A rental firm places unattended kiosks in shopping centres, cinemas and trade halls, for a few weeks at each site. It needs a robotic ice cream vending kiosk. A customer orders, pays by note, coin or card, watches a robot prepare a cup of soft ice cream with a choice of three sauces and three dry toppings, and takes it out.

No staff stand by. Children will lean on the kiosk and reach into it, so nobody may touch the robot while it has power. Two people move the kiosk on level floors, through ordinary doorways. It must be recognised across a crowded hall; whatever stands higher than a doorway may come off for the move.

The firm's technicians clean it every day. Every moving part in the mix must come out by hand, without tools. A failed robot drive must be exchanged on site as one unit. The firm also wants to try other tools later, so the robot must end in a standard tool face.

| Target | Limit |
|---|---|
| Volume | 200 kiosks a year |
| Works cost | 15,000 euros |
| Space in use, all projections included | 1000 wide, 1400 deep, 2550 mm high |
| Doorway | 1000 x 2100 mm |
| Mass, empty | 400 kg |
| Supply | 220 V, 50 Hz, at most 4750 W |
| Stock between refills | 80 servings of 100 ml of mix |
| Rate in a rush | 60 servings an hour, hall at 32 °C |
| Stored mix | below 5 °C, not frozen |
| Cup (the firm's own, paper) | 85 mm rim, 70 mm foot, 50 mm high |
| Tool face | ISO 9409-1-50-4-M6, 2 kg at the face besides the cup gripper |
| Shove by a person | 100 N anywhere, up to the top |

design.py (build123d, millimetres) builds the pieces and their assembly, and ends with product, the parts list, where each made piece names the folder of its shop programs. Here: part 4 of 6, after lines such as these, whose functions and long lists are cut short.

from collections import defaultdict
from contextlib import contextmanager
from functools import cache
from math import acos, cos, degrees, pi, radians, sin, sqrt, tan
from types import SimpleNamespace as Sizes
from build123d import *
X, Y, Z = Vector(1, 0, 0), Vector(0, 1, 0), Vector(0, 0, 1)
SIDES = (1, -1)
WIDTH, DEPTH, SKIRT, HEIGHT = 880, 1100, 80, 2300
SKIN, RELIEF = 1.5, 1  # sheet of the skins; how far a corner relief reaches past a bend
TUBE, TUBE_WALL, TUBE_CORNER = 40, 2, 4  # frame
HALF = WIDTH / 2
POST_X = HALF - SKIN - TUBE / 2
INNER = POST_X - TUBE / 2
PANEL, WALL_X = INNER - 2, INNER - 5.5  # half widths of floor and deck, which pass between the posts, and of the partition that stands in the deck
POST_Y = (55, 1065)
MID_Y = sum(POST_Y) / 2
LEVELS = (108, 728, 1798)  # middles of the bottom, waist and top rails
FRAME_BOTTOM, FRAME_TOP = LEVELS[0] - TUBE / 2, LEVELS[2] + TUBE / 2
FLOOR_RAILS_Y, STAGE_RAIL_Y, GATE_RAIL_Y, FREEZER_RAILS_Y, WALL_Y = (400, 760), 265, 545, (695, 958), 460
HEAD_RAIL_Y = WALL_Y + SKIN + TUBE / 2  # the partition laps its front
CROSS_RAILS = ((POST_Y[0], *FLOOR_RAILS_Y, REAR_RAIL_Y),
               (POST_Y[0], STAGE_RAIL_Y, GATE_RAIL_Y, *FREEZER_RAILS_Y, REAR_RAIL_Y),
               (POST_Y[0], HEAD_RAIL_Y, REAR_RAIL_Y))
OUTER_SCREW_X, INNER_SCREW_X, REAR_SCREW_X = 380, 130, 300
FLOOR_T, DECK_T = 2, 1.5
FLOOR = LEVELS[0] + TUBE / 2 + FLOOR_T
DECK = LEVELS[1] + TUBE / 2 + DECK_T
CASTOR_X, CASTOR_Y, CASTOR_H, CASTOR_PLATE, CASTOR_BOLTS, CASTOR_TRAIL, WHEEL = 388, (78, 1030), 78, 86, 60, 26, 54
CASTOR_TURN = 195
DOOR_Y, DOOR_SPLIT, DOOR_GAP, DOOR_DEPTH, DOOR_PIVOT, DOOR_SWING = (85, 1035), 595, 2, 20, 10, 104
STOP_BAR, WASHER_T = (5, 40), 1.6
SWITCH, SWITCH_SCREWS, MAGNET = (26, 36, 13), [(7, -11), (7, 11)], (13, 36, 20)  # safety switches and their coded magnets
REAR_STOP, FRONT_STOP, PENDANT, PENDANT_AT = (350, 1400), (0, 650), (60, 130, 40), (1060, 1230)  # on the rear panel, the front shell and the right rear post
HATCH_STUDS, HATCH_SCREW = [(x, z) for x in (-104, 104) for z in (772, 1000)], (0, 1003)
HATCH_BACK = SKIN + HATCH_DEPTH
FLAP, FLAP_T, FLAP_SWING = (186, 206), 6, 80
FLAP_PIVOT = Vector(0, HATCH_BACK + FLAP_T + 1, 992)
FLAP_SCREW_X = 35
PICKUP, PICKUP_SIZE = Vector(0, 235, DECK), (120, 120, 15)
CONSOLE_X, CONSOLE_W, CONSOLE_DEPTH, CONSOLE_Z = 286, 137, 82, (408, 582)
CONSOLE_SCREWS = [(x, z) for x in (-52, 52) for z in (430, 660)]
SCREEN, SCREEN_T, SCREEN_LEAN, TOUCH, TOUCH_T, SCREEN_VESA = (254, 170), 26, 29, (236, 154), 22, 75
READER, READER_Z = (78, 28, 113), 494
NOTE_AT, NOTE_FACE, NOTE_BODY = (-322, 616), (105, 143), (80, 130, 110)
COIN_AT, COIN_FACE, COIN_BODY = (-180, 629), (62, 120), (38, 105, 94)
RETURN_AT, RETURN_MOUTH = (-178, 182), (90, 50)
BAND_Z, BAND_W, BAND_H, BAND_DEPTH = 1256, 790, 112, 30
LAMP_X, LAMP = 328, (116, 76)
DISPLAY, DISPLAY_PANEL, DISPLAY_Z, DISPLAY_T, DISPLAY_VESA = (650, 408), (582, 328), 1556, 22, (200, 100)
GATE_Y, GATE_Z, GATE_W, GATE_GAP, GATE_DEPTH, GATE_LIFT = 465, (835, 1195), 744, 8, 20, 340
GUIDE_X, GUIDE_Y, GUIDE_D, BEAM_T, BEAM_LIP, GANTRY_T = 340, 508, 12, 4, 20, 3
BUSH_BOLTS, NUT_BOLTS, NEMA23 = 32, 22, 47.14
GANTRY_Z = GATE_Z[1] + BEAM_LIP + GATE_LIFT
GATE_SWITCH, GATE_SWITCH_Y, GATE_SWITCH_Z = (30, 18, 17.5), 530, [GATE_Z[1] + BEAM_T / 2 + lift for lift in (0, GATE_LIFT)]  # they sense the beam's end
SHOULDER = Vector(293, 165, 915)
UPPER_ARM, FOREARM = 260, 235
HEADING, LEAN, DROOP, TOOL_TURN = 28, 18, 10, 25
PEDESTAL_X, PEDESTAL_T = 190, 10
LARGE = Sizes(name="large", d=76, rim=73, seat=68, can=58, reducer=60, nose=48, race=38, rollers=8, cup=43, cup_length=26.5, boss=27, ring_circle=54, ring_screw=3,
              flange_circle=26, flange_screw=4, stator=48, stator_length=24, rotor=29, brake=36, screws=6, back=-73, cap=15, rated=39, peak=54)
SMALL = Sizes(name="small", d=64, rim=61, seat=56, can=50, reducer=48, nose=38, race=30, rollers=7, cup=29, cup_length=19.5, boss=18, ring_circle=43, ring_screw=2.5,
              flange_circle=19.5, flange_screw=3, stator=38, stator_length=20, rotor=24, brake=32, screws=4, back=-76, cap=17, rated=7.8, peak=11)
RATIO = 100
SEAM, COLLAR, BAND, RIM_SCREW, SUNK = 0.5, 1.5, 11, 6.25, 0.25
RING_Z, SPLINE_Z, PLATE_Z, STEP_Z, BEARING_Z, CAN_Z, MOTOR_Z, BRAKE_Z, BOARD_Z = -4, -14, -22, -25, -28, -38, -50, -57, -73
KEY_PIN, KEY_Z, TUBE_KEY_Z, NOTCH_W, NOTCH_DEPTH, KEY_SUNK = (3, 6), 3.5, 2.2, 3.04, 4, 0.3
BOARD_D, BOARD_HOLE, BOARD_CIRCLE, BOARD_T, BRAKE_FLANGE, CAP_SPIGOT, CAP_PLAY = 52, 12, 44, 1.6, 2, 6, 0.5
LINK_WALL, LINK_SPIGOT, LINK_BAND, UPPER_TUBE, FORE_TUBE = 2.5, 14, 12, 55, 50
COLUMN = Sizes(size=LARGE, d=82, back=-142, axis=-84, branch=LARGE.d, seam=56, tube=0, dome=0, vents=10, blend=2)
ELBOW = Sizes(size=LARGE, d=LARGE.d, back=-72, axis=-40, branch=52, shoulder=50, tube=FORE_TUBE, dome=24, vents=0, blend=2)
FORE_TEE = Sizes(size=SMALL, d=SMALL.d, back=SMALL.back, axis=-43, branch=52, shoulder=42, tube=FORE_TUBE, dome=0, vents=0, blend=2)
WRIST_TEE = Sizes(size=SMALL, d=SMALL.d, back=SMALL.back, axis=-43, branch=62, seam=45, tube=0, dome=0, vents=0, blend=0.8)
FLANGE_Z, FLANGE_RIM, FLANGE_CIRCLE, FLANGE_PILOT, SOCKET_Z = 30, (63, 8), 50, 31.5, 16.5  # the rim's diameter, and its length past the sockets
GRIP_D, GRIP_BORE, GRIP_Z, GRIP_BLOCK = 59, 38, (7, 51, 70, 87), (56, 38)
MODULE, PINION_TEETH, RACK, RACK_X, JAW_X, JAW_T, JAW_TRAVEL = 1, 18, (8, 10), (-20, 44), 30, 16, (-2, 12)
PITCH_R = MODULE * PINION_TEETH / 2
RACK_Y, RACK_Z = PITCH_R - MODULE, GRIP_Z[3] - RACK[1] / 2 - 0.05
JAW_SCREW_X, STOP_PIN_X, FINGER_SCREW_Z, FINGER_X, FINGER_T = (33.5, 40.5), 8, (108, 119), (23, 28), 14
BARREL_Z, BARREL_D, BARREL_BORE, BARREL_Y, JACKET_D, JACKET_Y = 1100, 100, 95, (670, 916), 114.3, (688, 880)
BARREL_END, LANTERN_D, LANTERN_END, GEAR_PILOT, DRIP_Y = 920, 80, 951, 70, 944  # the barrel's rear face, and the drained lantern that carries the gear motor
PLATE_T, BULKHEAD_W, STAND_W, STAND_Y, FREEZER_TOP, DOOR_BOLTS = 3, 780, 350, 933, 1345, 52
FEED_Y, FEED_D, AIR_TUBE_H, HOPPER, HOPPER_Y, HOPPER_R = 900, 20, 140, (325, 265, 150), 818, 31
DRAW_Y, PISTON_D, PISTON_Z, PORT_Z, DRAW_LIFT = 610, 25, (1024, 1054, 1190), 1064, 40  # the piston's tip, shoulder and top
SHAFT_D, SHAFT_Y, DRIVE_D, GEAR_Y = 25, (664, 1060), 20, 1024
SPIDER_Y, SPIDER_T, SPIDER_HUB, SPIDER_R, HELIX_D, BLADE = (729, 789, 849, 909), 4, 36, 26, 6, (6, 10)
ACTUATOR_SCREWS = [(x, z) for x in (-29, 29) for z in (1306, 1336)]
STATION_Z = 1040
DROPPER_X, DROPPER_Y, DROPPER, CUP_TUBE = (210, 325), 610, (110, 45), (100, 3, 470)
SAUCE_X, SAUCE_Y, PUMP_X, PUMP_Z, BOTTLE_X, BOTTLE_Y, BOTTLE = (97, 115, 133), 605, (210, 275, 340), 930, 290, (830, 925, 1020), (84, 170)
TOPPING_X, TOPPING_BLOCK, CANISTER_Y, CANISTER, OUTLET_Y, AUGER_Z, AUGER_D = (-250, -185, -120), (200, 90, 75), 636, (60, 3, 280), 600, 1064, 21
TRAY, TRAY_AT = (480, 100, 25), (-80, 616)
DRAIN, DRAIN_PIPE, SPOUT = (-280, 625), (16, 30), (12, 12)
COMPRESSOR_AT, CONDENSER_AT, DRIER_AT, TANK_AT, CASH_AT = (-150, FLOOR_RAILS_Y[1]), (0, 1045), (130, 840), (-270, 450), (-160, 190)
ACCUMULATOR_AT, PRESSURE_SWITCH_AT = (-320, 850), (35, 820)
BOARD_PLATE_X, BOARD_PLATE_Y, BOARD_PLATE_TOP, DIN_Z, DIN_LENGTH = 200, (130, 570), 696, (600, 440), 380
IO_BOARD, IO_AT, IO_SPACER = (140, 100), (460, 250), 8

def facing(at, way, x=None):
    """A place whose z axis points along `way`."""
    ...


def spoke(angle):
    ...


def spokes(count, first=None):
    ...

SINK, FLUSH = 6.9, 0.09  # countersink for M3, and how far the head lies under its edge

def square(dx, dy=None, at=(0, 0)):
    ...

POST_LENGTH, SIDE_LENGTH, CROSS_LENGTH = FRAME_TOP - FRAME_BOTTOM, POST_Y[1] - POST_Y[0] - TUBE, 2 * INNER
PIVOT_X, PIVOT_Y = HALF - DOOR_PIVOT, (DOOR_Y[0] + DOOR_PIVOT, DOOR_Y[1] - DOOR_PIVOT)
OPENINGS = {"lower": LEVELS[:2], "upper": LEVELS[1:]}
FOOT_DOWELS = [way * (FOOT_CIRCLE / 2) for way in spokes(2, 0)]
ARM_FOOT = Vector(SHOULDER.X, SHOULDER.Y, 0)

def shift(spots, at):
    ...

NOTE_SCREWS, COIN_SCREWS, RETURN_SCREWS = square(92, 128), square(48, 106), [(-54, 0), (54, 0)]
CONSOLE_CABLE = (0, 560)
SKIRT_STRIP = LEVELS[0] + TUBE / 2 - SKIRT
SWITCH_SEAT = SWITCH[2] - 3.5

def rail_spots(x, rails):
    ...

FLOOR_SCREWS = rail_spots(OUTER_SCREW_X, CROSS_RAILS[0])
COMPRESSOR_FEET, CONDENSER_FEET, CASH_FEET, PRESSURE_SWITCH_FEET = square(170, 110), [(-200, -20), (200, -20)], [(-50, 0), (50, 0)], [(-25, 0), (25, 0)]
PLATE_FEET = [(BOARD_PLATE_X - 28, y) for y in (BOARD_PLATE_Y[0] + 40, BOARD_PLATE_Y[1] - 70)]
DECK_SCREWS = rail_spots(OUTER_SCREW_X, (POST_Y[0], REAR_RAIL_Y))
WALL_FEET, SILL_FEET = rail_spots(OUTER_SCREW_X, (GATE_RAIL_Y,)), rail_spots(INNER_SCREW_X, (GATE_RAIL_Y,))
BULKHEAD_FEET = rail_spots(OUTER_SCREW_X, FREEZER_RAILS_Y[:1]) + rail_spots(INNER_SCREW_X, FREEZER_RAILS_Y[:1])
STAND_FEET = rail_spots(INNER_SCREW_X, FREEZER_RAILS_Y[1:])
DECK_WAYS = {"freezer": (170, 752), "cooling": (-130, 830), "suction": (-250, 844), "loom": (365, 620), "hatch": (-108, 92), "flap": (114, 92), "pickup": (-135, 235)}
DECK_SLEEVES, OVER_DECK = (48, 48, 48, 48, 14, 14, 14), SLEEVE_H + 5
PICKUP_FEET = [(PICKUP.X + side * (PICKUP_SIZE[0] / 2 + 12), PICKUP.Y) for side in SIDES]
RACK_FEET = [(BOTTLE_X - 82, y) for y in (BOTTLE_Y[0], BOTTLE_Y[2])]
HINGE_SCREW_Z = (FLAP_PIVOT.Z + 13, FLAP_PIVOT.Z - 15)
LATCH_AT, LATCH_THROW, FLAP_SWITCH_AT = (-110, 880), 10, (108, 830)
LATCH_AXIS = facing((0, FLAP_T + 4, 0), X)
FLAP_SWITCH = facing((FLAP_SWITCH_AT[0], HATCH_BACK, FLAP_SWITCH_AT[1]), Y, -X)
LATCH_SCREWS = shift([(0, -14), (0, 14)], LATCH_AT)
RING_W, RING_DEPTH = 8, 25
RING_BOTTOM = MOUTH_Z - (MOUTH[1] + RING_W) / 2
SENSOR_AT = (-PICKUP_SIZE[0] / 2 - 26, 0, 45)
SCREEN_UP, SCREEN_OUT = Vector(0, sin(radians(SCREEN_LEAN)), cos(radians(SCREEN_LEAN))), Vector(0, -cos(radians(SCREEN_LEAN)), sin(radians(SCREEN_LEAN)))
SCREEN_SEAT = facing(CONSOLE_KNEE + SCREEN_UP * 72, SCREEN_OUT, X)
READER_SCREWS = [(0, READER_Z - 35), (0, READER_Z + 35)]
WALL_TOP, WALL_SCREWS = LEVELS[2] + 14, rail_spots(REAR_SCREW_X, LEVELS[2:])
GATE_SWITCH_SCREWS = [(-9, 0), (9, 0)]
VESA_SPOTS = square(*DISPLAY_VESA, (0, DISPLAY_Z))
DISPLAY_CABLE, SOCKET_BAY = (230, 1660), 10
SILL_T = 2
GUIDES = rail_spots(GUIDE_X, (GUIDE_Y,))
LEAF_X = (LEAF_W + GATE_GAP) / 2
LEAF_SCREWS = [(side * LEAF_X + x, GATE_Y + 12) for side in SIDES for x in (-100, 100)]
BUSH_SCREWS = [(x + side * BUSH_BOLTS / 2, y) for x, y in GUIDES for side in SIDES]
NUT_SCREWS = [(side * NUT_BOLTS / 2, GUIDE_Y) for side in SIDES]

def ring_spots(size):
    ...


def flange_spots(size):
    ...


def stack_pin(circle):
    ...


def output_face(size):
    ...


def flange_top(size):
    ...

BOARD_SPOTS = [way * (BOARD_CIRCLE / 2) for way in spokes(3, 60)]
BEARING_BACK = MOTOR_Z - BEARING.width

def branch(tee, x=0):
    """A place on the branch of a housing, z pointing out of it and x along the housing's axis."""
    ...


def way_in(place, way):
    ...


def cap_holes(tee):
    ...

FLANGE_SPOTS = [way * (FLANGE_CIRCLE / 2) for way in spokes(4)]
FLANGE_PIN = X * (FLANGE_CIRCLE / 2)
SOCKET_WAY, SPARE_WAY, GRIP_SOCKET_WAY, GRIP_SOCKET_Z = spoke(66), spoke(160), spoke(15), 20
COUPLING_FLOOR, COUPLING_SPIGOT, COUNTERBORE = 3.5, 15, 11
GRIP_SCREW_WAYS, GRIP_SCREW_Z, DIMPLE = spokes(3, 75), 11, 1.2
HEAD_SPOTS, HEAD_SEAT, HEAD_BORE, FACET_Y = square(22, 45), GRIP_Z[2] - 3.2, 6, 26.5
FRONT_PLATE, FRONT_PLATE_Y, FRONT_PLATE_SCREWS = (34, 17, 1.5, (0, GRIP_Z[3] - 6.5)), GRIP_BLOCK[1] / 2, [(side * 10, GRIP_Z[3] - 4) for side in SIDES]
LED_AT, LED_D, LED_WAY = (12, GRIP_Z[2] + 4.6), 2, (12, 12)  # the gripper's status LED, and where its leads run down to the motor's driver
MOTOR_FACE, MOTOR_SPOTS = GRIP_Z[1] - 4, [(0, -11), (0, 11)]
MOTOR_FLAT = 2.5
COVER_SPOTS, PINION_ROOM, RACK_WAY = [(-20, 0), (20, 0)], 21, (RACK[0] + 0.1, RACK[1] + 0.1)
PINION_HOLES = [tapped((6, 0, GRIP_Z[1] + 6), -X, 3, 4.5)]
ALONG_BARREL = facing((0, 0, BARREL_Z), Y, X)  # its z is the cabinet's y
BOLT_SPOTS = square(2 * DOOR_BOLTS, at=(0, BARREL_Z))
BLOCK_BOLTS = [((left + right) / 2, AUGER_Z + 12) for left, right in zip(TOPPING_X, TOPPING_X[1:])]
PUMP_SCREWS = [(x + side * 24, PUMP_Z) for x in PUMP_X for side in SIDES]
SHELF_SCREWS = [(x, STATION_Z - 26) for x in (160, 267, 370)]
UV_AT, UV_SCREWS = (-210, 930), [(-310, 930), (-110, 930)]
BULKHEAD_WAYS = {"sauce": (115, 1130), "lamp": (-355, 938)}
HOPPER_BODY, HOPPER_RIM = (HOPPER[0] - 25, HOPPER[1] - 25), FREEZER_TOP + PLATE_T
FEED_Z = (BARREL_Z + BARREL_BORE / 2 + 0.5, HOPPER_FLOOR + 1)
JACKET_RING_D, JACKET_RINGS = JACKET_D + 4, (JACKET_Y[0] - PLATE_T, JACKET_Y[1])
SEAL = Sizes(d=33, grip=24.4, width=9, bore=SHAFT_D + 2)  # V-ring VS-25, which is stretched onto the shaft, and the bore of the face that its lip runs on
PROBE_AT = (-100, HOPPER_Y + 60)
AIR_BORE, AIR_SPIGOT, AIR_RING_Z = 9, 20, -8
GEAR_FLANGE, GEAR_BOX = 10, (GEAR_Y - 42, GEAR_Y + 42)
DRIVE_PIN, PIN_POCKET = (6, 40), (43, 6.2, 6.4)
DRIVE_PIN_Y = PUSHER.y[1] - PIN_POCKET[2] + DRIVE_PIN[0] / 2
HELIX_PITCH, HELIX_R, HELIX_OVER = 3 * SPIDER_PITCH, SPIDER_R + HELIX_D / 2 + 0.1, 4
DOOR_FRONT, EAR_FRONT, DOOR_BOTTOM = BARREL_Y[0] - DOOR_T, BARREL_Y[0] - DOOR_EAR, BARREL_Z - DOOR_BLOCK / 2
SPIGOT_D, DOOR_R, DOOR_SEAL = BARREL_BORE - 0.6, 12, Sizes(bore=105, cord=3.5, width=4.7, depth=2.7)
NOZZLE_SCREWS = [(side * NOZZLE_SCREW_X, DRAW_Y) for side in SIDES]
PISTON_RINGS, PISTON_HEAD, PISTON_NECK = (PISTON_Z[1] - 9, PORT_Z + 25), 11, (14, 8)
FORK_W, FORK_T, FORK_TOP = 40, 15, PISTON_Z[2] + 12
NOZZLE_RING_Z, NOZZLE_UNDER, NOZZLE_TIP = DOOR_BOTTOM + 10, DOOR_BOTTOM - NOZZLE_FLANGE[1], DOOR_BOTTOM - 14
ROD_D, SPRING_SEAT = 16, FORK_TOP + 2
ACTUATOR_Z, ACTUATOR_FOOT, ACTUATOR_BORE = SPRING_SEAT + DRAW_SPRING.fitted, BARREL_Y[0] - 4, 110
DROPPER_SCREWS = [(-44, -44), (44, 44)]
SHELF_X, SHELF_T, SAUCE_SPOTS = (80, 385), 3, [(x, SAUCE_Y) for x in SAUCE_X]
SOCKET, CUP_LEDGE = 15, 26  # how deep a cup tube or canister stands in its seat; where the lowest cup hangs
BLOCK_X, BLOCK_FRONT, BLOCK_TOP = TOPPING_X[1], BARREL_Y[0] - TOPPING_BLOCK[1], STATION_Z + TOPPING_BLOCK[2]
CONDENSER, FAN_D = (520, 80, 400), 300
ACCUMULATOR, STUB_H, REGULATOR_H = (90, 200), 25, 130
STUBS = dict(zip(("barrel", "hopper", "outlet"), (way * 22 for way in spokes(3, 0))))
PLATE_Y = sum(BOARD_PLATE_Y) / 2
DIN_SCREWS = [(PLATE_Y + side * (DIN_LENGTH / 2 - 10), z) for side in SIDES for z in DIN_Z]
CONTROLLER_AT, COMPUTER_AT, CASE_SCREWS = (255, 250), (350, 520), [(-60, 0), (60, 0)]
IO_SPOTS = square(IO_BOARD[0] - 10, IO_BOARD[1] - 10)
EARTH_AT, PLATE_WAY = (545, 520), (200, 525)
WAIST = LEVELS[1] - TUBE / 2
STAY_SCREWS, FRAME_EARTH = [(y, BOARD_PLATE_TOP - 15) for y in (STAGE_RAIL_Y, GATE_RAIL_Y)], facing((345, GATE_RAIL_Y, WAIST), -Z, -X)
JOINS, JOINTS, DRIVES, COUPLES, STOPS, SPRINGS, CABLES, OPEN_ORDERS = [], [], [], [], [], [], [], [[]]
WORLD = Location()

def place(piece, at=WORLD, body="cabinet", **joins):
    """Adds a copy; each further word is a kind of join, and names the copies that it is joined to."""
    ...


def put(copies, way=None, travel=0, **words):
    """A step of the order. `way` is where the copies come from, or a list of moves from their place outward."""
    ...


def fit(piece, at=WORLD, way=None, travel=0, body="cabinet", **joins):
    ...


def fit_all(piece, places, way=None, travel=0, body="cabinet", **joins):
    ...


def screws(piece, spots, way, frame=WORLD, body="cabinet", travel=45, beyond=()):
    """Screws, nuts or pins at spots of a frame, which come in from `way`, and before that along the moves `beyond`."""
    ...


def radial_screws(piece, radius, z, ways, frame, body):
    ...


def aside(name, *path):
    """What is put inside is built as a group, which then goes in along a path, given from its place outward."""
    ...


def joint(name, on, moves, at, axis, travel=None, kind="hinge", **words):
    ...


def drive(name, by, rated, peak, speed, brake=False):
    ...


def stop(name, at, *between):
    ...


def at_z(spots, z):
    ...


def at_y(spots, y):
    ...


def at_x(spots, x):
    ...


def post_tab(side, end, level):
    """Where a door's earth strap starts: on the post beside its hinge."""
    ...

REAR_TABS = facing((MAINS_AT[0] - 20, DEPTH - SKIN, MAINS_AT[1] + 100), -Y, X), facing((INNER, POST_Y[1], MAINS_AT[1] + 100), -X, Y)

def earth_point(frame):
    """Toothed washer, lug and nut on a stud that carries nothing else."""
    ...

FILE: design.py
def build_shell():
    """Frame and skins: one weldment, MIG stitch welded and then powder coated. Earth tabs and stud are stud welded, and masked."""
    posts, sides, crosses = {}, {}, {}
    for side in SIDES:
        for y in POST_Y:
            posts[side, y] = place("Post", Pos(side * POST_X, y, LEVELS[0] + (POST_LENGTH - TUBE) / 2))
    put(posts.values())
    for side in SIDES:
        for z in LEVELS:
            sides[side, z] = fit("Side rail", facing((side * POST_X, MID_Y, z), Y, X * side), X * side, 60, weld=[posts[side, y] for y in POST_Y])
        for level, ends in OPENINGS.items():
            fit(f"{level.title()} stop bar", Pos(side * (HALF - DOOR_DEPTH - STOP_BAR[0] / 2), DOOR_SPLIT, sum(ends) / 2), X * side, 60, weld=[sides[side, z] for z in ends])
    for z, rails in zip(LEVELS, CROSS_RAILS):
        for y in rails:
            ends = [posts[side, POST_Y[y > MID_Y]] if abs(y - MID_Y) > SIDE_LENGTH / 2 else sides[side, z] for side in SIDES]
            crosses[z, y] = fit("Cross rail", facing((0, y, z), X, -Y if y == HEAD_RAIL_Y else Y), Z, FRAME_TOP - z + TUBE, weld=ends)
        if z == LEVELS[1]:
            fit("Pedestal", Pos(Z=DECK - DECK_T), Z, 1100, weld=[sides[1, z], crosses[z, POST_Y[0]], crosses[z, STAGE_RAIL_Y]])
    for side in SIDES:
        for y, post_y in zip(CASTOR_Y, POST_Y):
            fit("Castor plate", Pos(side * CASTOR_X, y, CASTOR_H), -Z, 30, weld=[sides[side, LEVELS[0]], posts[side, post_y]])
        for end, y in enumerate(POST_Y):
            fit_all("Earth tab", [post_tab(side, end, level) for level in OPENINGS], Y * (1 - 2 * end), 20, weld=posts[side, y])
    fit("Earth tab", REAR_TABS[1], -X, 20, weld=posts[1, POST_Y[1]])
    fit("Weld stud M4x12", FRAME_EARTH, -Z, 20, weld=crosses[LEVELS[1], GATE_RAIL_Y])
    with aside("front shell", -Y * 130):
        shell = fit("Front shell")
        fit_all("Stud M4x35", [facing(spot, Y) for spot in at_y(HATCH_STUDS, 0)], -Y, 50, press=shell)
        fit_all("Stud M3x10", [facing(spot, Y) for spot in at_y(shift(RETURN_SCREWS, RETURN_AT), 0)], -Y, 20, press=shell)
    JOINS.extend([shell, posts[side, POST_Y[0]], "weld"] for side in SIDES)
    for side in SIDES:
        fit("Rear corner", Pos(Z=(FRAME_TOP + SKIRT) / 2) * Rot(Y=90 - 90 * side), Y, 80, weld=posts[side, POST_Y[1]])
        for piece, z, level in (("Skirt strip", SKIRT + SKIRT_STRIP / 2, LEVELS[0]), ("Side strip", LEVELS[1], LEVELS[1]), ("Side strip", LEVELS[2], LEVELS[2])):
            fit(piece, Pos(side * HALF, MID_Y, z) * Rot(Z=90 - 90 * side), X * side, 20, weld=sides[side, level])
    earth_point(FRAME_EARTH)
    for side in SIDES:
        for ends in OPENINGS.values():
            for z, way in zip(ends, (Z, -Z)):
                # Rivet nuts are set by upsetting them behind the wall
                fit_all("Rivet nut M5", [facing(Vector(side * PIVOT_X, y, z) + way * (TUBE / 2), way) for y in PIVOT_Y], [way * 15, X * side * 40], crimp=sides[side, z])
    for k, (x, y) in enumerate(rail_spots(CASTOR_X, CASTOR_Y), 1):
        swivel, wheel = f"swivel {k}", f"wheel {k}"
        hub, axle = Vector(x, y, WHEEL / 2) + spoke(CASTOR_TURN) * CASTOR_TRAIL, spoke(CASTOR_TURN + 90)
        parts = put([place("Castor top", Pos(x, y)), place("Castor fork", Pos(x, y) * Rot(Z=CASTOR_TURN), swivel), place("Castor wheel", facing(hub, axle), wheel)], -Z, 30)
        for spot in square(CASTOR_BOLTS):
            screws("Cap screw M8x12", [(x + spot[0], y + spot[1], CASTOR_H - 3)], -Z, travel=15, beyond=[Vector(*spot) * 2, -Z * 70])
        joint(swivel, "cabinet", swivel, (x, y, CASTOR_H - 12), Z, holds_by=parts[:2])
        joint(wheel, swivel, wheel, hub, axle, holds_by=parts[1:])


def build_deck():
    with aside("deck", Z * 5, Y * 36, Z * DRAIN_PIPE[1], Y * 1150):
        deck = fit("Deck", Pos(Z=DECK))
        fit("Drain pipe", Pos(*DRAIN, DECK), -Z, 20, weld=deck)  # TIG welded
        fit_all("Clinch nut M4", [facing(spot, -Z) for spot in at_z(PICKUP_FEET + RACK_FEET, DECK - DECK_T)], -Z, 10, press=deck)
        for d, spot in zip(DECK_SLEEVES, DECK_WAYS.values()):
            fit(f"Sleeve {d}", Pos(*spot, DECK), Z, 10)
        fit("Pickup tray", Pos(PICKUP), Z, 30)
        screws("Button screw M4x8", at_z(PICKUP_FEET, DECK + SKIN), Z)
        sensor = facing(PICKUP + Vector(SENSOR_AT), X)
        fit("Cup sensor", sensor, -X, 30)
        fit("Sensor nut", sensor * Pos(Z=SKIN), X, 20)
    screws("Tapping screw 4.2x13", at_z(DECK_SCREWS, DECK), Z)
    fit_all("Dowel 6x20", [Pos(ARM_FOOT + spot + Z * (DECK - DECK_T - PEDESTAL_T)) for spot in FOOT_DOWELS], Z, 30, press="Pedestal-1")


def build_hatch():
    fit("Front pane", WORLD, Z, 1100, glue="Front shell-1")
    with aside("hatch", Y * 40, Z * 100, Y * 1110):
        bezel = fit("Hatch bezel")
        ring = fit("Hatch light", WORLD, -Y, 40, glue=bezel)
        fit("Hatch lamp", facing((0, SKIN + RING_DEPTH - 10.5, RING_BOTTOM), -Z, X), -Y, 40, glue=ring)
        with aside("flap", Y * 30):
            put([place("Hinge leaf"), place("Flap leaf", body="flap")])
            flap = fit("Flap", WORLD, -Y, 20, "flap")
            screws("Button screw M3x10", [(side * FLAP_SCREW_X, HATCH_BACK, HINGE_SCREW_Z[1]) for side in SIDES], -Y, body="flap")
            fit("Switch magnet", facing(((FLAP[0] - MAGNET[0]) / 2, HATCH_BACK + FLAP_T, FLAP_SWITCH_AT[1]), Y, X), Y, 20, "flap", glue=flap)
        screws("Tapping screw 2.9x9.5", [(side * FLAP_SCREW_X, HATCH_BACK + 2, HINGE_SCREW_Z[0]) for side in SIDES], Y)
        seat = Pos(LATCH_AT[0], HATCH_BACK, LATCH_AT[1])
        latch = put([place("Flap latch", seat), place("Latch bolt", seat * LATCH_AXIS, "latch")], Y, 30)
        screws("Tapping screw 2.9x9.5", at_y(LATCH_SCREWS, HATCH_BACK + 2), Y)
        fit("Safety switch", FLAP_SWITCH, Y, 30)
        screws("Tapping screw 4.2x19", at_z(SWITCH_SCREWS, SWITCH_SEAT), Z, FLAP_SWITCH)
    screws("Nut M4", at_y(HATCH_STUDS, HATCH_BACK), Y)
    screws("Tapping screw 2.9x9.5", at_y([HATCH_SCREW], 0), -Y)
    joint("latch", "cabinet", "latch", (seat * LATCH_AXIS).position, -X, (0, LATCH_THROW), "slide")
    drive("latch", latch, 3, 6, 200)
    for end in (0, LATCH_THROW):
        stop("latch", end, *latch)
    # The flap is unlatched once the gripper is clear; a hand opens it, and the spring inside its hinge, which isn't drawn, shuts it
    joint("flap", "cabinet", "flap", FLAP_PIVOT, X, (0, FLAP_SWING), after={"latch": LATCH_THROW, "J3": 40}, holds_by="hand")
    stop("flap", 0, flap, bezel)


def build_payment():
    """Payment units, front stop button and ordering screen."""
    for piece, at, spots, screw in (("Note acceptor", NOTE_AT, NOTE_SCREWS, "Button screw M4x8"), ("Coin acceptor", COIN_AT, COIN_SCREWS, "Button screw M4x6")):
        fit(piece, Pos(at[0], 0, at[1]), -Y, 150)
        screws(screw, at_y(shift(spots, at), SKIN), Y)
    fit("Coin cup", Pos(RETURN_AT[0], SKIN, RETURN_AT[1]), Y, 1150)
    screws("Nut M3", at_y(shift(RETURN_SCREWS, RETURN_AT), SKIN + 2), Y)
    fit("Stop button", facing(at_y([FRONT_STOP], 0)[0], -Y), -Y, 60)
    screws("Stop button nut", at_y([FRONT_STOP], SKIN), Y, travel=60)
    frame = Pos(X=CONSOLE_X)
    fit("Grommet 30", frame * facing(at_y([CONSOLE_CABLE], SKIN)[0], Y), -Y, 10)
    with aside("console", -Y * 30):
        console = fit("Console", frame)
        fit("Console back", frame, Y, 20, weld=console)
        fit("Card reader", frame * Pos(0, -CONSOLE_DEPTH, READER_Z), -Y, 40)
        screws("Button screw M4x8", at_y(READER_SCREWS, SKIN - CONSOLE_DEPTH), Y, frame, travel=100)
        housing = fit("Screen housing", frame * SCREEN_SEAT, SCREEN_OUT, 40)
        fit("Touch panel", frame * SCREEN_SEAT * Pos(Z=SCREEN_T - TOUCH_T), SCREEN_OUT, 40)
        screws("Button screw M4x12", at_z(square(SCREEN_VESA), -SKIN), -Z, frame * SCREEN_SEAT, travel=16, beyond=[Y * 100])
        fit("Screen bezel", frame * SCREEN_SEAT, SCREEN_OUT, 20, glue=housing)
    screws("Button screw M5x8", at_y(CONSOLE_SCREWS, SKIN), Y, frame)


DIN_UNITS = {"Main breaker": (0, 184), "Freezer breaker": (0, 213), "Fan breaker": (0, 233), "Drive breaker": (0, 253), "Control breaker": (0, 273), "Contactor": (0, 307),
             "Safety relay": (0, 354), "Beater contactor": (0, 397), "Freezer controller": (0, 453), "Terminals": (0, 515),
             "Arm supply": (1, 225), "Brake chopper": (1, 295), "Actuator supply": (1, 353), "Screen supply": (1, 422)}


def on_plate(y, z, out=0):
    return facing((BOARD_PLATE_X + out, y, z), X, Y)


def stub(name):
    return Vector(*ACCUMULATOR_AT, FLOOR + ACCUMULATOR[1] + STUB_H) + STUBS[name]


def build_lower_compartment():
    with aside("floor", Z * 5, Y * 1150):
        floor = fit("Floor pan", Pos(Z=FLOOR))
        for piece, at, feet in (("Compressor", COMPRESSOR_AT, COMPRESSOR_FEET), ("Drier", DRIER_AT, [(0, 0)]), ("Accumulator", ACCUMULATOR_AT, [(0, 0)]),
                                ("Coin hopper", CASH_AT, CASH_FEET)):
            fit(piece, Pos(*at, FLOOR), Z, 30)
            screws("Button screw M6x10", at_z(shift(feet, at), FLOOR - FLOOR_T), -Z)
        fit("Hopper regulator", Pos(stub("hopper")), Z, 20, solder="Accumulator-1")
        fit("Pressure switch", Pos(*PRESSURE_SWITCH_AT, FLOOR), Z, 30)
        screws("Button screw M4x8", at_z(shift(PRESSURE_SWITCH_FEET, PRESSURE_SWITCH_AT), FLOOR - FLOOR_T), -Z)
        with aside("condenser", Z * 30):
            frame = Pos(*CONDENSER_AT, FLOOR)
            fit("Condenser", frame)
            fan = frame * facing((0, -CONDENSER[1] / 2, CONDENSER[2] / 2), -Y)
            pair = put([place("Fan frame", fan), place("Fan wheel", fan, "fan")], -Y, 30)
            screws("Button screw M5x10", at_z(square(330), 3), Z, fan)
            joint("fan", "cabinet", "fan", fan.position, -Y)
            drive("fan", pair, 0.4, 0.8, 8400)
        screws("Button screw M6x10", at_z(shift(CONDENSER_FEET, CONDENSER_AT), FLOOR - FLOOR_T), -Z)
        fit("Waste tank", Pos(*TANK_AT, FLOOR), Z, 30, rests=floor)
        with aside("electrical plate", Z * 30):
            plate = fit("Electrical plate")
            fit_all("Standoff M3x10", [on_plate(y, z, -FLOOR_T) for y, z in shift(IO_SPOTS, IO_AT)], -X, 20, press=plate)
            fit("Stud M4x12", on_plate(*EARTH_AT, -FLOOR_T), -X, 20, press=plate)
            fit_all("Clinch nut M4", [facing(spot, -X) for spot in at_x(DIN_SCREWS, BOARD_PLATE_X - FLOOR_T)], -X, 10, press=plate)
            earth_point(on_plate(*EARTH_AT))
            fit("Grommet 34", on_plate(*PLATE_WAY), X, 10)
            rails = fit_all("DIN rail", [on_plate(PLATE_Y, z) for z in DIN_Z], X, 40)
            screws("Button screw M4x6", at_x(DIN_SCREWS, BOARD_PLATE_X + 1), X)
            fit("Arm controller", on_plate(*CONTROLLER_AT), X, 40)
            screws("Button screw M4x8", at_x(shift(CASE_SCREWS, CONTROLLER_AT), BOARD_PLATE_X - FLOOR_T), -X)
            fit("Ordering computer", facing((BOARD_PLATE_X - FLOOR_T, *COMPUTER_AT), -X, Y), -X, 60)
            screws("Button screw M4x8", at_x(shift(CASE_SCREWS, COMPUTER_AT), BOARD_PLATE_X), X)
            fit("IO board", on_plate(*IO_AT, IO_SPACER), X, 40)
            screws("Button screw M3x8", at_x(shift(IO_SPOTS, IO_AT), BOARD_PLATE_X + IO_SPACER + BOARD_T), X)
            for piece, (row, y) in DIN_UNITS.items():
                fit(piece, on_plate(y, DIN_Z[row]), X, 150, snap=rails[row])
        screws("Button screw M6x10", at_z(PLATE_FEET, FLOOR - FLOOR_T), -Z)
        screws("Nut M6", at_z(PLATE_FEET, FLOOR + FLOOR_T), Z, travel=15)
    screws("Tapping screw 4.2x13", at_z(FLOOR_SCREWS, FLOOR), Z)
    fit_all("Plate stay", [Pos(Y=y) for y, _ in STAY_SCREWS], [-Z * 10, -X * 40, Y * 60, Z * 1200])
    screws("Tapping screw 4.2x13", [(INNER_SCREW_X, y, WAIST - FLOOR_T) for y, _ in STAY_SCREWS], -Z)
    screws("Button screw M4x8", at_x(STAY_SCREWS, BOARD_PLATE_X), X)
    screws("Nut M4", at_x(STAY_SCREWS, BOARD_PLATE_X - 2 * FLOOR_T), -X)


def build_stage():
    """Partition and gate."""
    for side in SIDES:
        fit("Stage lamp", facing((side * INNER, POST_Y[0], 1260), -X * side, Z), -X * side, 20, glue=f"Post-{2 - side}")
    with aside("partition", -Y * 125, Z * 1150):
        wall = fit("Partition")
        band = fit("Light band", Pos(0, WALL_Y - BAND_DEPTH, BAND_Z), -Y, 20, weld=wall)
        fit_all("Band lamp", [facing((side * LAMP_X, WALL_Y - BAND_DEPTH + SKIN, BAND_Z), Y, X) for side in SIDES], Y, 150, glue=band)
        fit("Grommet 30", facing(at_y([DISPLAY_CABLE], WALL_Y + SKIN)[0], Y), Y, 10)
        put([place(piece, Pos(0, WALL_Y, DISPLAY_Z)) for piece in ("Display case", "Display panel")], -Y, 40)
        screws("Button screw M4x8", at_y([spot for spot in VESA_SPOTS if spot[1] < DISPLAY_Z], WALL_Y + SKIN), Y)
        for z in GATE_SWITCH_Z:
            seat = facing((WALL_X - SKIN, GATE_SWITCH_Y, z), -X, Y)
            fit("Gate switch", seat, -X, 20)
            screws("Button screw M4x6", at_z(GATE_SWITCH_SCREWS, -SKIN), -Z, seat)
    screws("Tapping screw 4.2x13", at_y(WALL_SCREWS, WALL_Y), -Y)
    screws("Tapping screw 4.2x13", at_z(WALL_FEET, DECK + SKIN), Z)
    beam_top = GATE_Z[1] + BEAM_T
    with aside("gate", Z * OVER_DECK, Y * 700):
        sill = fit("Gate sill")
        fit_all("Guide rod", [Pos(*spot, DECK + SILL_T) for spot in GUIDES], Z, 30)
        screws("Button screw M6x10", at_z(GUIDES, DECK), -Z)
        with aside("leaves", Z * 750):
            beam = fit("Gate beam", body="gate")
            leaves = fit_all("Gate leaf", [Pos(side * LEAF_X, GATE_Y, sum(GATE_Z) / 2) for side in SIDES], -Z, 30, "gate")
            screws("Button screw M4x6", at_z(LEAF_SCREWS, GATE_Z[1] - 1), -Z, body="gate", travel=15)
            fit_all("Linear bush", [Pos(*spot, beam_top) for spot in GUIDES], Z, 40, "gate")
            screws("Button screw M4x10", at_z(BUSH_SCREWS, beam_top + 6), Z, body="gate")
            nut = fit("Gate nut", Pos(0, GUIDE_Y, beam_top), Z, 40, "gate")
            screws("Button screw M3x8", at_z(NUT_SCREWS, beam_top + 4), Z, body="gate")
        gantry = fit("Gate gantry", WORLD, Z, 30)
        screws("Button screw M6x10", at_z(GUIDES, GANTRY_Z + GANTRY_T), Z)
        seat = Pos(0, GUIDE_Y, GANTRY_Z + GANTRY_T)
        motor = put([place("Gate motor", seat), place("Gate screw", seat, "gate screw")], Z, 460)
        screws("Button screw M5x10", at_z(square(NEMA23), -GANTRY_T), -Z, seat)
    screws("Button screw M4x12", at_y([spot for spot in VESA_SPOTS if spot[1] > DISPLAY_Z], WALL_Y + SKIN + GANTRY_T), Y)
    screws("Tapping screw 4.2x13", at_z(SILL_FEET, DECK + SILL_T), Z)
    joint("gate", "cabinet", "gate", (GUIDE_X, GUIDE_Y, GATE_Z[1]), Z, (0, GATE_LIFT), "slide")
    joint("gate screw", "cabinet", "gate screw", seat.position, Z)
    COUPLES.append({"follows": "gate screw", "drive": "gate", "ratio": -360 / 8, "between": [motor[1], nut], "unit": True})
    drive("gate", motor, 200, 350, 100, brake=True)
    stop("gate", 0, leaves[0], sill)
    stop("gate", GATE_LIFT, beam, gantry)


def build_beater():
    shaft = fit("Beater shaft", ALONG_BARREL, body="beater")
    spiders = [fit("Beater spider", ALONG_BARREL * Pos(Z=y), -Y, y - SHAFT_Y[0] + 10, "beater", weld=shaft) for y in reversed(SPIDER_Y)]
    for turn in (60, 180, 300):
        put([place("Beater helix", ALONG_BARREL * Pos(Z=SPIDER_Y[0] - HELIX_OVER) * Rot(Z=turn - 360 * HELIX_OVER / HELIX_PITCH), "beater", weld=spiders)],
            -Y, 280, lead=HELIX_PITCH, at=[0, 0, BARREL_Z])
    fit("Beater key", ALONG_BARREL, X, 15, "beater", press=shaft)
    fit("Dowel 6x40", facing((-DRIVE_PIN[1] / 2, DRIVE_PIN_Y, BARREL_Z), X), X, 45, "beater", press=shaft)
    put([place("Shaft seal", ALONG_BARREL * Pos(Z=BARREL_END - SEAL.width), "beater")], in_place="opened")
    for turn in (0, 120, 240):
        for piece in ("Scraper spring", "Scraper"):
            fit(piece, ALONG_BARREL * Rot(Z=turn), way_in(ALONG_BARREL, spoke(turn)), 25, "beater")
    fit("Pusher", ALONG_BARREL, -Y, 70, "beater")


def build_freezer():
    front, back = BARREL_Y[0], BARREL_Y[0] + PLATE_T
    wall = fit("Bulkhead")
    fit_all("Clinch nut M4", [facing(spot, Y) for spot in at_y(ACTUATOR_SCREWS, back)], Y, 10, press=wall)
    # TIG welded
    fit_all("Bolt M8x50", [facing(spot, Y) for spot in at_y(BOLT_SPOTS, back)], Y, 60, weld=wall)
    fit_all("Bolt M8x110", [facing(spot, Y) for spot in at_y(BLOCK_BOLTS, back)], Y, 120, weld=wall)
    barrel = fit("Barrel", ALONG_BARREL, Y, 30, weld=wall)
    ring = fit("Jacket ring", ALONG_BARREL * Pos(Z=JACKET_RINGS[0]), Y, 250, weld=barrel)
    jacket = fit("Jacket", ALONG_BARREL, Y, 250, weld=ring)
    fit("Jacket ring", ALONG_BARREL * Pos(Z=JACKET_RINGS[1]), Y, 60, weld=[jacket, barrel])
    end = fit("Barrel end", ALONG_BARREL, Y, 20, weld=barrel)
    pipe = fit("Feed pipe", Pos(Y=FEED_Y), Z, 220, weld=barrel)
    with aside("stand", Y * 40):
        stand = fit("Freezer stand", weld=end)
        fit_all("Bolt M8x40", [facing(spot, -Y) for spot in at_y(BOLT_SPOTS, STAND_Y)], -Y, 50, weld=stand)
    fit("Barrel cover", WORLD, [-Z * 180, X * 500], weld=[wall, stand])
    casing = fit("Hopper casing", WORLD, Z, 190, weld=[wall, stand])
    top = fit("Freezer top", WORLD, Z, 30, weld=[wall, casing])
    hopper = fit("Hopper", WORLD, Z, 170, weld=[pipe, top])  # its coil is soldered on beforehand
    put([place("Freezer foam", glue=[hopper, jacket])], in_place="poured")
    fit("Drain nipple", facing((0, DRIP_Y, BARREL_Z - LANTERN_D / 2), -Z), [-Z * 15, Y * 60])
    fit_all("Spacer sleeve", [facing(spot, Y) for spot in at_y(BOLT_SPOTS, STAND_Y + PLATE_T)], Y, 50)
    gear = put([place("Beater motor"), place("Beater hub", ALONG_BARREL, "beater")], Y, 60)
    for side, spots in zip(SIDES, (BOLT_SPOTS[:2], BOLT_SPOTS[2:])):
        screws("Nut M8", at_y(spots, LANTERN_END + GEAR_FLANGE), Y, travel=13, beyond=[X * side * 400])
    with aside("beater", -Y * 420):
        build_beater()
    with aside("draw actuator", -Y * 40):
        push_rod = put([place("Draw actuator"), place("Draw rod", Pos(Y=DRAW_Y), "piston")])
        spring = fit("Draw spring", Pos(0, DRAW_Y, SPRING_SEAT), -Z, 110)
        fit("Spring seat", Pos(0, DRAW_Y, FORK_TOP), -Z, 20, "piston")
        fit("Draw fork", Pos(Y=DRAW_Y), -Z, 20, "piston")  # set with thread locker
    screws("Button screw M4x10", at_y(ACTUATOR_SCREWS, ACTUATOR_FOOT), -Y, travel=100)
    with aside("draw valve", -Y * 120):
        fit("Discharge door")
        fit("Door seal", ALONG_BARREL * Pos(Z=front - DOOR_SEAL.depth / 2), Y, 20)
        with aside("nozzle", -Z * 40):
            nozzle = fit("Nozzle", Pos(Y=DRAW_Y))
            put([place("Wide seal", Pos(0, DRAW_Y, NOZZLE_RING_Z))], in_place="opened")
        screws("Thumb screw M5x16", at_z(NOZZLE_SCREWS, NOZZLE_UNDER), -Z)
        with aside("piston", Z * 160):
            piston = fit("Piston", Pos(Y=DRAW_Y), body="piston")
            put([place(seal, Pos(0, DRAW_Y, z), "piston") for seal, z in zip(("Narrow seal", "Wide seal"), PISTON_RINGS)], in_place="opened")
    screws("Hand nut M8", at_y(BOLT_SPOTS, EAR_FRONT), -Y, travel=70)
    with aside("air tube", Z * 200):
        fit("Air tube", Pos(0, FEED_Y, FEED_Z[1]), rests=pipe)
        put([place("Narrow seal", Pos(0, FEED_Y, FEED_Z[1] + AIR_RING_Z))], in_place="opened")
    with aside("lid", Z * 150):
        fit("Hopper lid", Pos(0, HOPPER_Y, HOPPER_RIM + 1), rests=hopper)
        fit("Level probe", Pos(*PROBE_AT, HOPPER_RIM + 2), Z, 150)
        fit("Sensor nut", facing((*PROBE_AT, HOPPER_RIM + 1), -Z), -Z, 150)
    joint("beater", "cabinet", "beater", (0, GEAR_Y, BARREL_Z), Y)
    drive("beater", gear, 42, 80, 840)
    joint("draw", "cabinet", "piston", (0, DRAW_Y, PORT_Z), Z, (0, DRAW_LIFT), "slide")
    drive("draw", push_rod, 300, 450, 50)
    SPRINGS.append({"copy": spring, "from": ["cabinet", [0, DRAW_Y, ACTUATOR_Z]], "to": ["piston", [0, DRAW_Y, SPRING_SEAT]]})
    stop("draw", 0, piston, nozzle)
    stop("draw", DRAW_LIFT, *push_rod)


def build_dispensers():
    front, back = BARREL_Y[0], BARREL_Y[0] + PLATE_T
    for k, x in enumerate(TOPPING_X, 1):
        name, seat = f"auger {k}", facing((x, back, AUGER_Z), -Y, X)
        motor = put([place("Auger motor", seat), place("Auger shaft", seat, name)], [Y * 70, -Z * 400])
        screws("Countersunk screw M3x8", [(0, side * 16, PLATE_T - FLUSH) for side in SIDES], Z, seat)
        fit("Auger", seat * Pos(Z=PLATE_T), -Y, 30, name)
        joint(name, "cabinet", name, seat.position, Y)
        drive(name, motor, 0.8, 2, 300)
    block = fit("Topping block", WORLD, -Y, 120)
    screws("Hand nut M8", at_y(BLOCK_BOLTS, BLOCK_FRONT), -Y)
    for x in TOPPING_X:
        canister = fit("Canister", Pos(x, CANISTER_Y, BLOCK_TOP - SOCKET), Z, 280, rests=block)
        fit("Canister lid", Pos(x, CANISTER_Y, BLOCK_TOP - SOCKET + CANISTER[2]), Z, 20, rests=canister)
    for k, x in enumerate(PUMP_X, 1):
        name, seat = f"pump {k}", facing((x, back, PUMP_Z), Y, -X)
        pump = put([place("Sauce pump", seat), place("Pump rotor", seat, name)], Y, 60)
        joint(name, "cabinet", name, seat.position, Y)
        drive(name, pump, 0.2, 0.5, 600)
    screws("Button screw M4x10", at_y(PUMP_SCREWS, front), -Y)
    fit_all("Grommet 28", [facing(spot, Y) for spot in at_y(BULKHEAD_WAYS.values(), back)], Y, 10)
    fit("UV lamp", Pos(UV_AT[0], front, UV_AT[1]), -Y, 40)
    screws("Button screw M4x10", at_y(UV_SCREWS, back), Y)
    fit("Cup shelf", WORLD, -Y, 40)
    screws("Button screw M5x12", at_y(SHELF_SCREWS, front - SHELF_T), -Y)
    screws("Nut M5", at_y(SHELF_SCREWS, back), Y)
    fit_all("Sauce nozzle", [Pos(*spot, STATION_Z) for spot in SAUCE_SPOTS], Z, 40)
    fit_all("Nut M8", [facing(spot, -Z, Y) for spot in at_z(SAUCE_SPOTS, STATION_Z - SHELF_T)], -Z, 45)
    for k, x in enumerate(DROPPER_X, 1):
        name, seat = f"cup ring {k}", Pos(x, DROPPER_Y, STATION_Z)
        dropper = put([place("Cup dropper", seat), place("Cup ring", seat, name)], Z, 320)
        screws("Button screw M4x10", at_z(DROPPER_SCREWS, -SHELF_T), -Z, seat)
        fit("Cup tube", seat * Pos(Z=DROPPER[1] - SOCKET), Z, 300, rests=dropper[0])
        fit("Cup stack", seat * Pos(Z=CUP_LEDGE), Z, 540, rests=dropper[0])
        joint(name, "cabinet", name, seat.position, Z)
        drive(name, dropper, 1, 2, 180)


def build_machinery():
    with aside("drip tray", Z * 40, Y * 560):  # TIG welded
        tray = fit("Drip tray", Pos(*TRAY_AT, DECK), rests="Deck-1")
        for side in SIDES:
            fit("Tray end", Pos(*TRAY_AT, DECK) * Pos(X=side * (TRAY[0] + SKIN) / 2), X * side, 20, weld=tray)
        fit("Tray spout", Pos(*DRAIN, DECK + SKIN), -Z, 20, weld=tray)
    with aside("freezer", Z * OVER_DECK, Y * 560):
        build_freezer()
        build_dispensers()
    for x, y in BULKHEAD_FEET + STAND_FEET:
        screws("Tapping screw 4.2x13", [(x, y, DECK + PLATE_T)], Z, travel=35, beyond=[Vector(x / abs(x) * 230 - x, 40, 0), Y * 420])
    fit("Bottle rack", Pos(BOTTLE_X, 0, DECK), [Z * OVER_DECK, Y * 400])
    screws("Button screw M4x8", at_z(RACK_FEET, DECK + SKIN), Z)
    put([place("Sauce bottle", Pos(BOTTLE_X, y, DECK), rests="Deck-1") for y in BOTTLE_Y], [Z * 110, Y * 350])


# The arm's links: ACROSS runs along the shoulder's axis, REACH along the arm's plane.
REACH, ACROSS = spoke(180 - HEADING), spoke(270 - HEADING)

UP_ARM, ALONG_ARM = Z * cos(radians(LEAN)) + REACH * sin(radians(LEAN)), REACH * cos(radians(DROOP)) - Z * sin(radians(DROOP))
J1 = facing(SHOULDER + Z * COLUMN.axis, -Z, ACROSS)
J2 = facing(SHOULDER + ACROSS * COLUMN.seam, -ACROSS, UP_ARM)
J3 = J2 * Pos(X=UPPER_ARM) * Rot(Z=180)
ELBOW_AT = facing(J3.position, ACROSS, ALONG_ARM)
J4 = facing((ELBOW_AT * Pos(FOREARM, 0, ELBOW.axis - FORE_TEE.axis)).position, ACROSS, -ALONG_ARM)
J5 = facing(J4.position + ACROSS * WRIST_TEE.seam + REACH * WRIST_TEE.axis, -REACH, -ACROSS)
J6 = facing(J5.position - REACH * WRIST_TEE.seam + Z * WRIST_TEE.axis, -Z, REACH)
TOOL = facing(J6.position, -Z, spoke(TOOL_TURN))
GRIPPER = TOOL * Pos(Z=FLANGE_Z)
BEND = 90 + DROOP - LEAN
LINKS = ("cabinet", "column", "upper arm", "forearm", "wrist 1", "wrist 2", "tool")
# name, size, frame, the link that holds the motor, the link on the flange and its x axis, range
AXES = (("J1", LARGE, J1, "column", "cabinet", X, (-175, 175)),
        ("J2", LARGE, J2, "upper arm", "column", -Z, (LEAN - 120, LEAN + 120)),
        ("J3", LARGE, J3, "upper arm", "forearm", ALONG_ARM, (BEND - 150, BEND + 150)),
        ("J4", SMALL, J4, "forearm", "wrist 1", -REACH, (-175, 175)),
        ("J5", SMALL, J5, "wrist 1", "wrist 2", -Z, (-175, 175)),
        ("J6", SMALL, J6, "wrist 2", "tool", spoke(TOOL_TURN), (-175, 175)))


def output_frame(number):
    frame, x = AXES[number][2], AXES[number][5]
    return facing(frame.position, frame.z_axis.direction, x)


def key_pin(frame, d, z, body, into):
    """It ends just under the diameter d."""
    fit("Dowel 3x6", frame * facing((d / 2 - KEY_SUNK, 0, z), -X), way_in(frame, X), 10, body, press=into)


def build_cartridge(number):
    """One joint's motor, reducer, brake, encoders and board, which slide into its housing as one, and are exchanged as one."""
    name, size, frame, fixed, driven, _, travel = AXES[number]
    kind, rotor, out, front = size.name.title(), f"{name} rotor", output_frame(number), frame.z_axis.direction
    brake, conduit = ("Brake", "Cable tube") if size is LARGE else ("Wrist brake", "Wrist cable tube")
    with aside(f"{name} cartridge", front * 95):
        housing = fit(f"{kind} motor housing", frame, body=fixed)
        key_pin(frame, size.rim, -KEY_Z, fixed, housing)
        fit("Dowel 2x8", frame * Pos(stack_pin(size.ring_circle) + Z * (STEP_Z - 3)), front, 35, fixed, press=housing)
        fit("Wave washer", frame * Pos(Z=BEARING_BACK - 0.6), front, 65, fixed)
        rear = put([place("Bearing outer ring", frame * Pos(Z=BEARING_BACK), fixed, glue=housing), place("Bearing inner ring", frame * Pos(Z=BEARING_BACK), rotor)], front, 65)
        stator = fit(f"{kind} stator", frame, front, 60, fixed, glue=housing)
        with aside(rotor, front * 80):
            shaft = fit("Rotor shaft", frame, body=rotor, press=rear[1])
            fit("Tube bush", frame, -front, 15, rotor, press=shaft)
            magnets = fit(f"{kind} rotor", frame, -front, 45, rotor, glue=shaft)
            race, _ = put([place("Bearing outer ring", frame * Pos(Z=BEARING_Z), fixed), place("Bearing inner ring", frame * Pos(Z=BEARING_Z), rotor, press=shaft)], front, 25)
        fit(f"{kind} bearing plate", frame, front, 35, fixed, press=race)
        wave, cup, *_ = put([place(f"{kind} wave generator", frame, rotor, glue=shaft), place(f"{kind} flexspline", out, driven), place(f"{kind} circular spline", frame, fixed),
                             place(f"{kind} outer race", frame, fixed), place(f"{kind} inner race", out, driven)], front, 30)
        screws(f"Cap screw M{size.ring_screw}x30", [spot + Z * RING_Z for spot in ring_spots(size)], Z, frame, fixed, 55)
        fit(f"{kind} face seal", frame, front, 20, fixed, glue=housing)
        with aside(f"{name} output", front * 95):
            flange = fit(f"{kind} output flange", out, body=driven)
            key_pin(out, size.rim, KEY_Z, driven, flange)
            fit("Dowel 2x8", out * Pos(stack_pin(size.flange_circle) + Z * (output_face(size) - 4)), front, 15, driven, press=flange)
            tube = fit(conduit, out, -front, 25, driven, glue=flange)
        screws(f"Cap screw M{size.flange_screw}x12", [spot + Z * flange_top(size) for spot in flange_spots(size)], Z, out, driven)
        put([place(brake, frame, fixed), place(f"{brake} disc", frame, rotor, glue=shaft)], -front, 25)
        screws("Board spacer", [spot + Z * (BRAKE_Z - BRAKE_FLANGE) for spot in BOARD_SPOTS], -Z, frame, fixed, 20)
        fit("Rotor encoder ring", frame, -front, 15, rotor, glue=shaft)
        fit("Output encoder ring", out, -front, 10, driven, glue=tube)
        fit("Joint board", frame * Pos(Z=BOARD_Z) * Rot(X=180), -front, 10, fixed)
        screws("Pan screw M2.5x5", [spot + Z * (BOARD_Z - BOARD_T) for spot in BOARD_SPOTS], -Z, frame, fixed, 10)
    radial_screws("Countersunk screw M3x6", size.rim / 2 - SUNK, -RIM_SCREW, spokes(size.screws), frame, fixed)
    joint(name, LINKS[number], LINKS[number + 1], frame.position, Z if number == 0 else -ACROSS if number < 4 else front, travel)
    joint(rotor, fixed, rotor, frame.position, (Z if number == 0 else -ACROSS if number < 4 else front) * (1 if fixed == LINKS[number] else -1))
    COUPLES.append({"follows": rotor, "drive": name, "ratio": -RATIO, "between": [wave, cup], "unit": True})
    drive(name, [stator, magnets], size.rated, size.peak, 180, brake=True)


def close_seam(number):
    """Screws the next link to a joint's flange, and stretches the band over the seam. For bands and O-rings, "opened" stands for stretched"""
    name, size, frame, _, driven, *_ = AXES[number]
    radial_screws("Countersunk screw M3x6", size.rim / 2 - SUNK, RIM_SCREW, spokes(size.screws), output_frame(number), driven)
    put([place("Tool band" if name == "J6" else f"{size.name.title()} band", frame, driven)], in_place="opened")


def close_housing(piece, tee, frame, body, play=CAP_PLAY):
    fit(piece, frame * Pos(Z=tee.back) * Rot(X=180), -frame.z_axis.direction, 20, body)
    for h in cap_holes(tee):
        screws("Set screw M3x3", [h.at + h.along * (play / 2)], -h.along, frame, body, 10)


def link_end(piece, tee, frame, body):
    """A housing with the pin that clocks its tube."""
    key_pin(frame * branch(tee, tee.shoulder), tee.tube, TUBE_KEY_Z, body, fit(piece, frame, body=body))


def close_tube(tube, socket, body):
    radial_screws("Countersunk screw M3x6", tube / 2 - SUNK, LINK_BAND / 2, spokes(6), socket, body)
    put([place("Upper arm band" if tube == UPPER_TUBE else "Forearm band", socket, body)], in_place="opened")


def build_gripper():
    out = GRIPPER.z_axis.direction
    fit("Dowel 6x12", GRIPPER * Pos(FLANGE_PIN - Z * 6), out, 15, "tool", press="Tool head-1")
    fit("Gripper coupling", GRIPPER, out, 20, "tool")
    screws("Button screw M6x12", [spot + Z * COUPLING_FLOOR for spot in FLANGE_SPOTS], Z, GRIPPER, "tool")
    with aside("gripper", out * 20):
        body = fit("Gripper body", GRIPPER, body="tool")
        motor = put([place("Gripper motor", GRIPPER, "tool"), place("Gripper motor shaft", GRIPPER, "pinion")], -out, 65)
        screws("Countersunk screw M3x8", at_z(MOTOR_SPOTS, GRIP_Z[1] - FLUSH), Z, GRIPPER, "tool")
        pinion = fit("Pinion", GRIPPER, out, 25, "pinion")
        screws("Set screw M3x4", [(MOTOR_FLAT + 4, 0, PINION_HOLES[0].at.Z)], X, GRIPPER, "pinion", 30)
        fit("Gripper head", GRIPPER, out, 45, "tool")
        screws("Cap screw M3x22", at_z(HEAD_SPOTS, HEAD_SEAT), Z, GRIPPER, "tool")
        front = way_in(GRIPPER, Y)
        plate = fit("Gripper plate", GRIPPER, front, 15, "tool")
        screws("Pan screw M2.5x4", at_y(FRONT_PLATE_SCREWS, FRONT_PLATE_Y + SKIN), Y, GRIPPER, "tool", 15)
        fit("Gripper LED", GRIPPER * facing((LED_AT[0], FRONT_PLATE_Y + SKIN, LED_AT[1]), Y), front, 15, "tool", glue=plate)
        slides = []
        for k, frame in enumerate((GRIPPER, GRIPPER * Rot(Z=180)), 1):
            name = f"jaw {k}"
            with aside(name, out * 130):
                rack = fit("Rack", frame, body=name)
                pin = fit("Dowel 3x10", frame * Pos(STOP_PIN_X, RACK_Y + 5, GRIP_Z[3] - 8), out, 15, name, press=rack)
                fit("Jaw", frame, way_in(frame, -Y), 20, name)
                screws("Cap screw M3x22", [(x, -JAW_T / 2, RACK_Z) for x in JAW_SCREW_X], -Y, frame, name, 30)
                fit("Finger", frame, way_in(frame, -X), 60, name)
                screws("Countersunk screw M3x10", [(FINGER_X[0] + FLUSH, 0, z) for z in FINGER_SCREW_Z], -X, frame, name, 15)
            joint(name, "tool", name, (frame * Pos(0, RACK_Y + RACK[0] / 2, RACK_Z)).position, way_in(frame, X), JAW_TRAVEL, "slide")
            COUPLES.append({"follows": name, "drive": "grip", "ratio": radians(PITCH_R), "between": [rack, pinion]})
            slides.append((name, pin))
        cover = fit("Gripper cover", GRIPPER, [out * 4, front * 60], body="tool")
        screws("Button screw M3x8", at_z(COVER_SPOTS, GRIP_Z[3] + 2), Z, GRIPPER, "tool", 10)
        fit("Gripper plug", GRIPPER * facing(GRIP_SOCKET_WAY * (GRIP_D / 2) + Z * GRIP_SOCKET_Z, GRIP_SOCKET_WAY), way_in(GRIPPER, GRIP_SOCKET_WAY), 30, "tool", glue=body)
    radial_screws("Set screw M4x12", GRIP_D / 2, GRIP_SCREW_Z, GRIP_SCREW_WAYS, GRIPPER, "tool")
    joint("grip", "tool", "pinion", GRIPPER.position, -out, [degrees(end / PITCH_R) for end in JAW_TRAVEL])
    drive("grip", motor, 0.4, 0.9, 200)
    for name, pin in slides:
        for end in JAW_TRAVEL:
            stop(name, end, pin, cover)
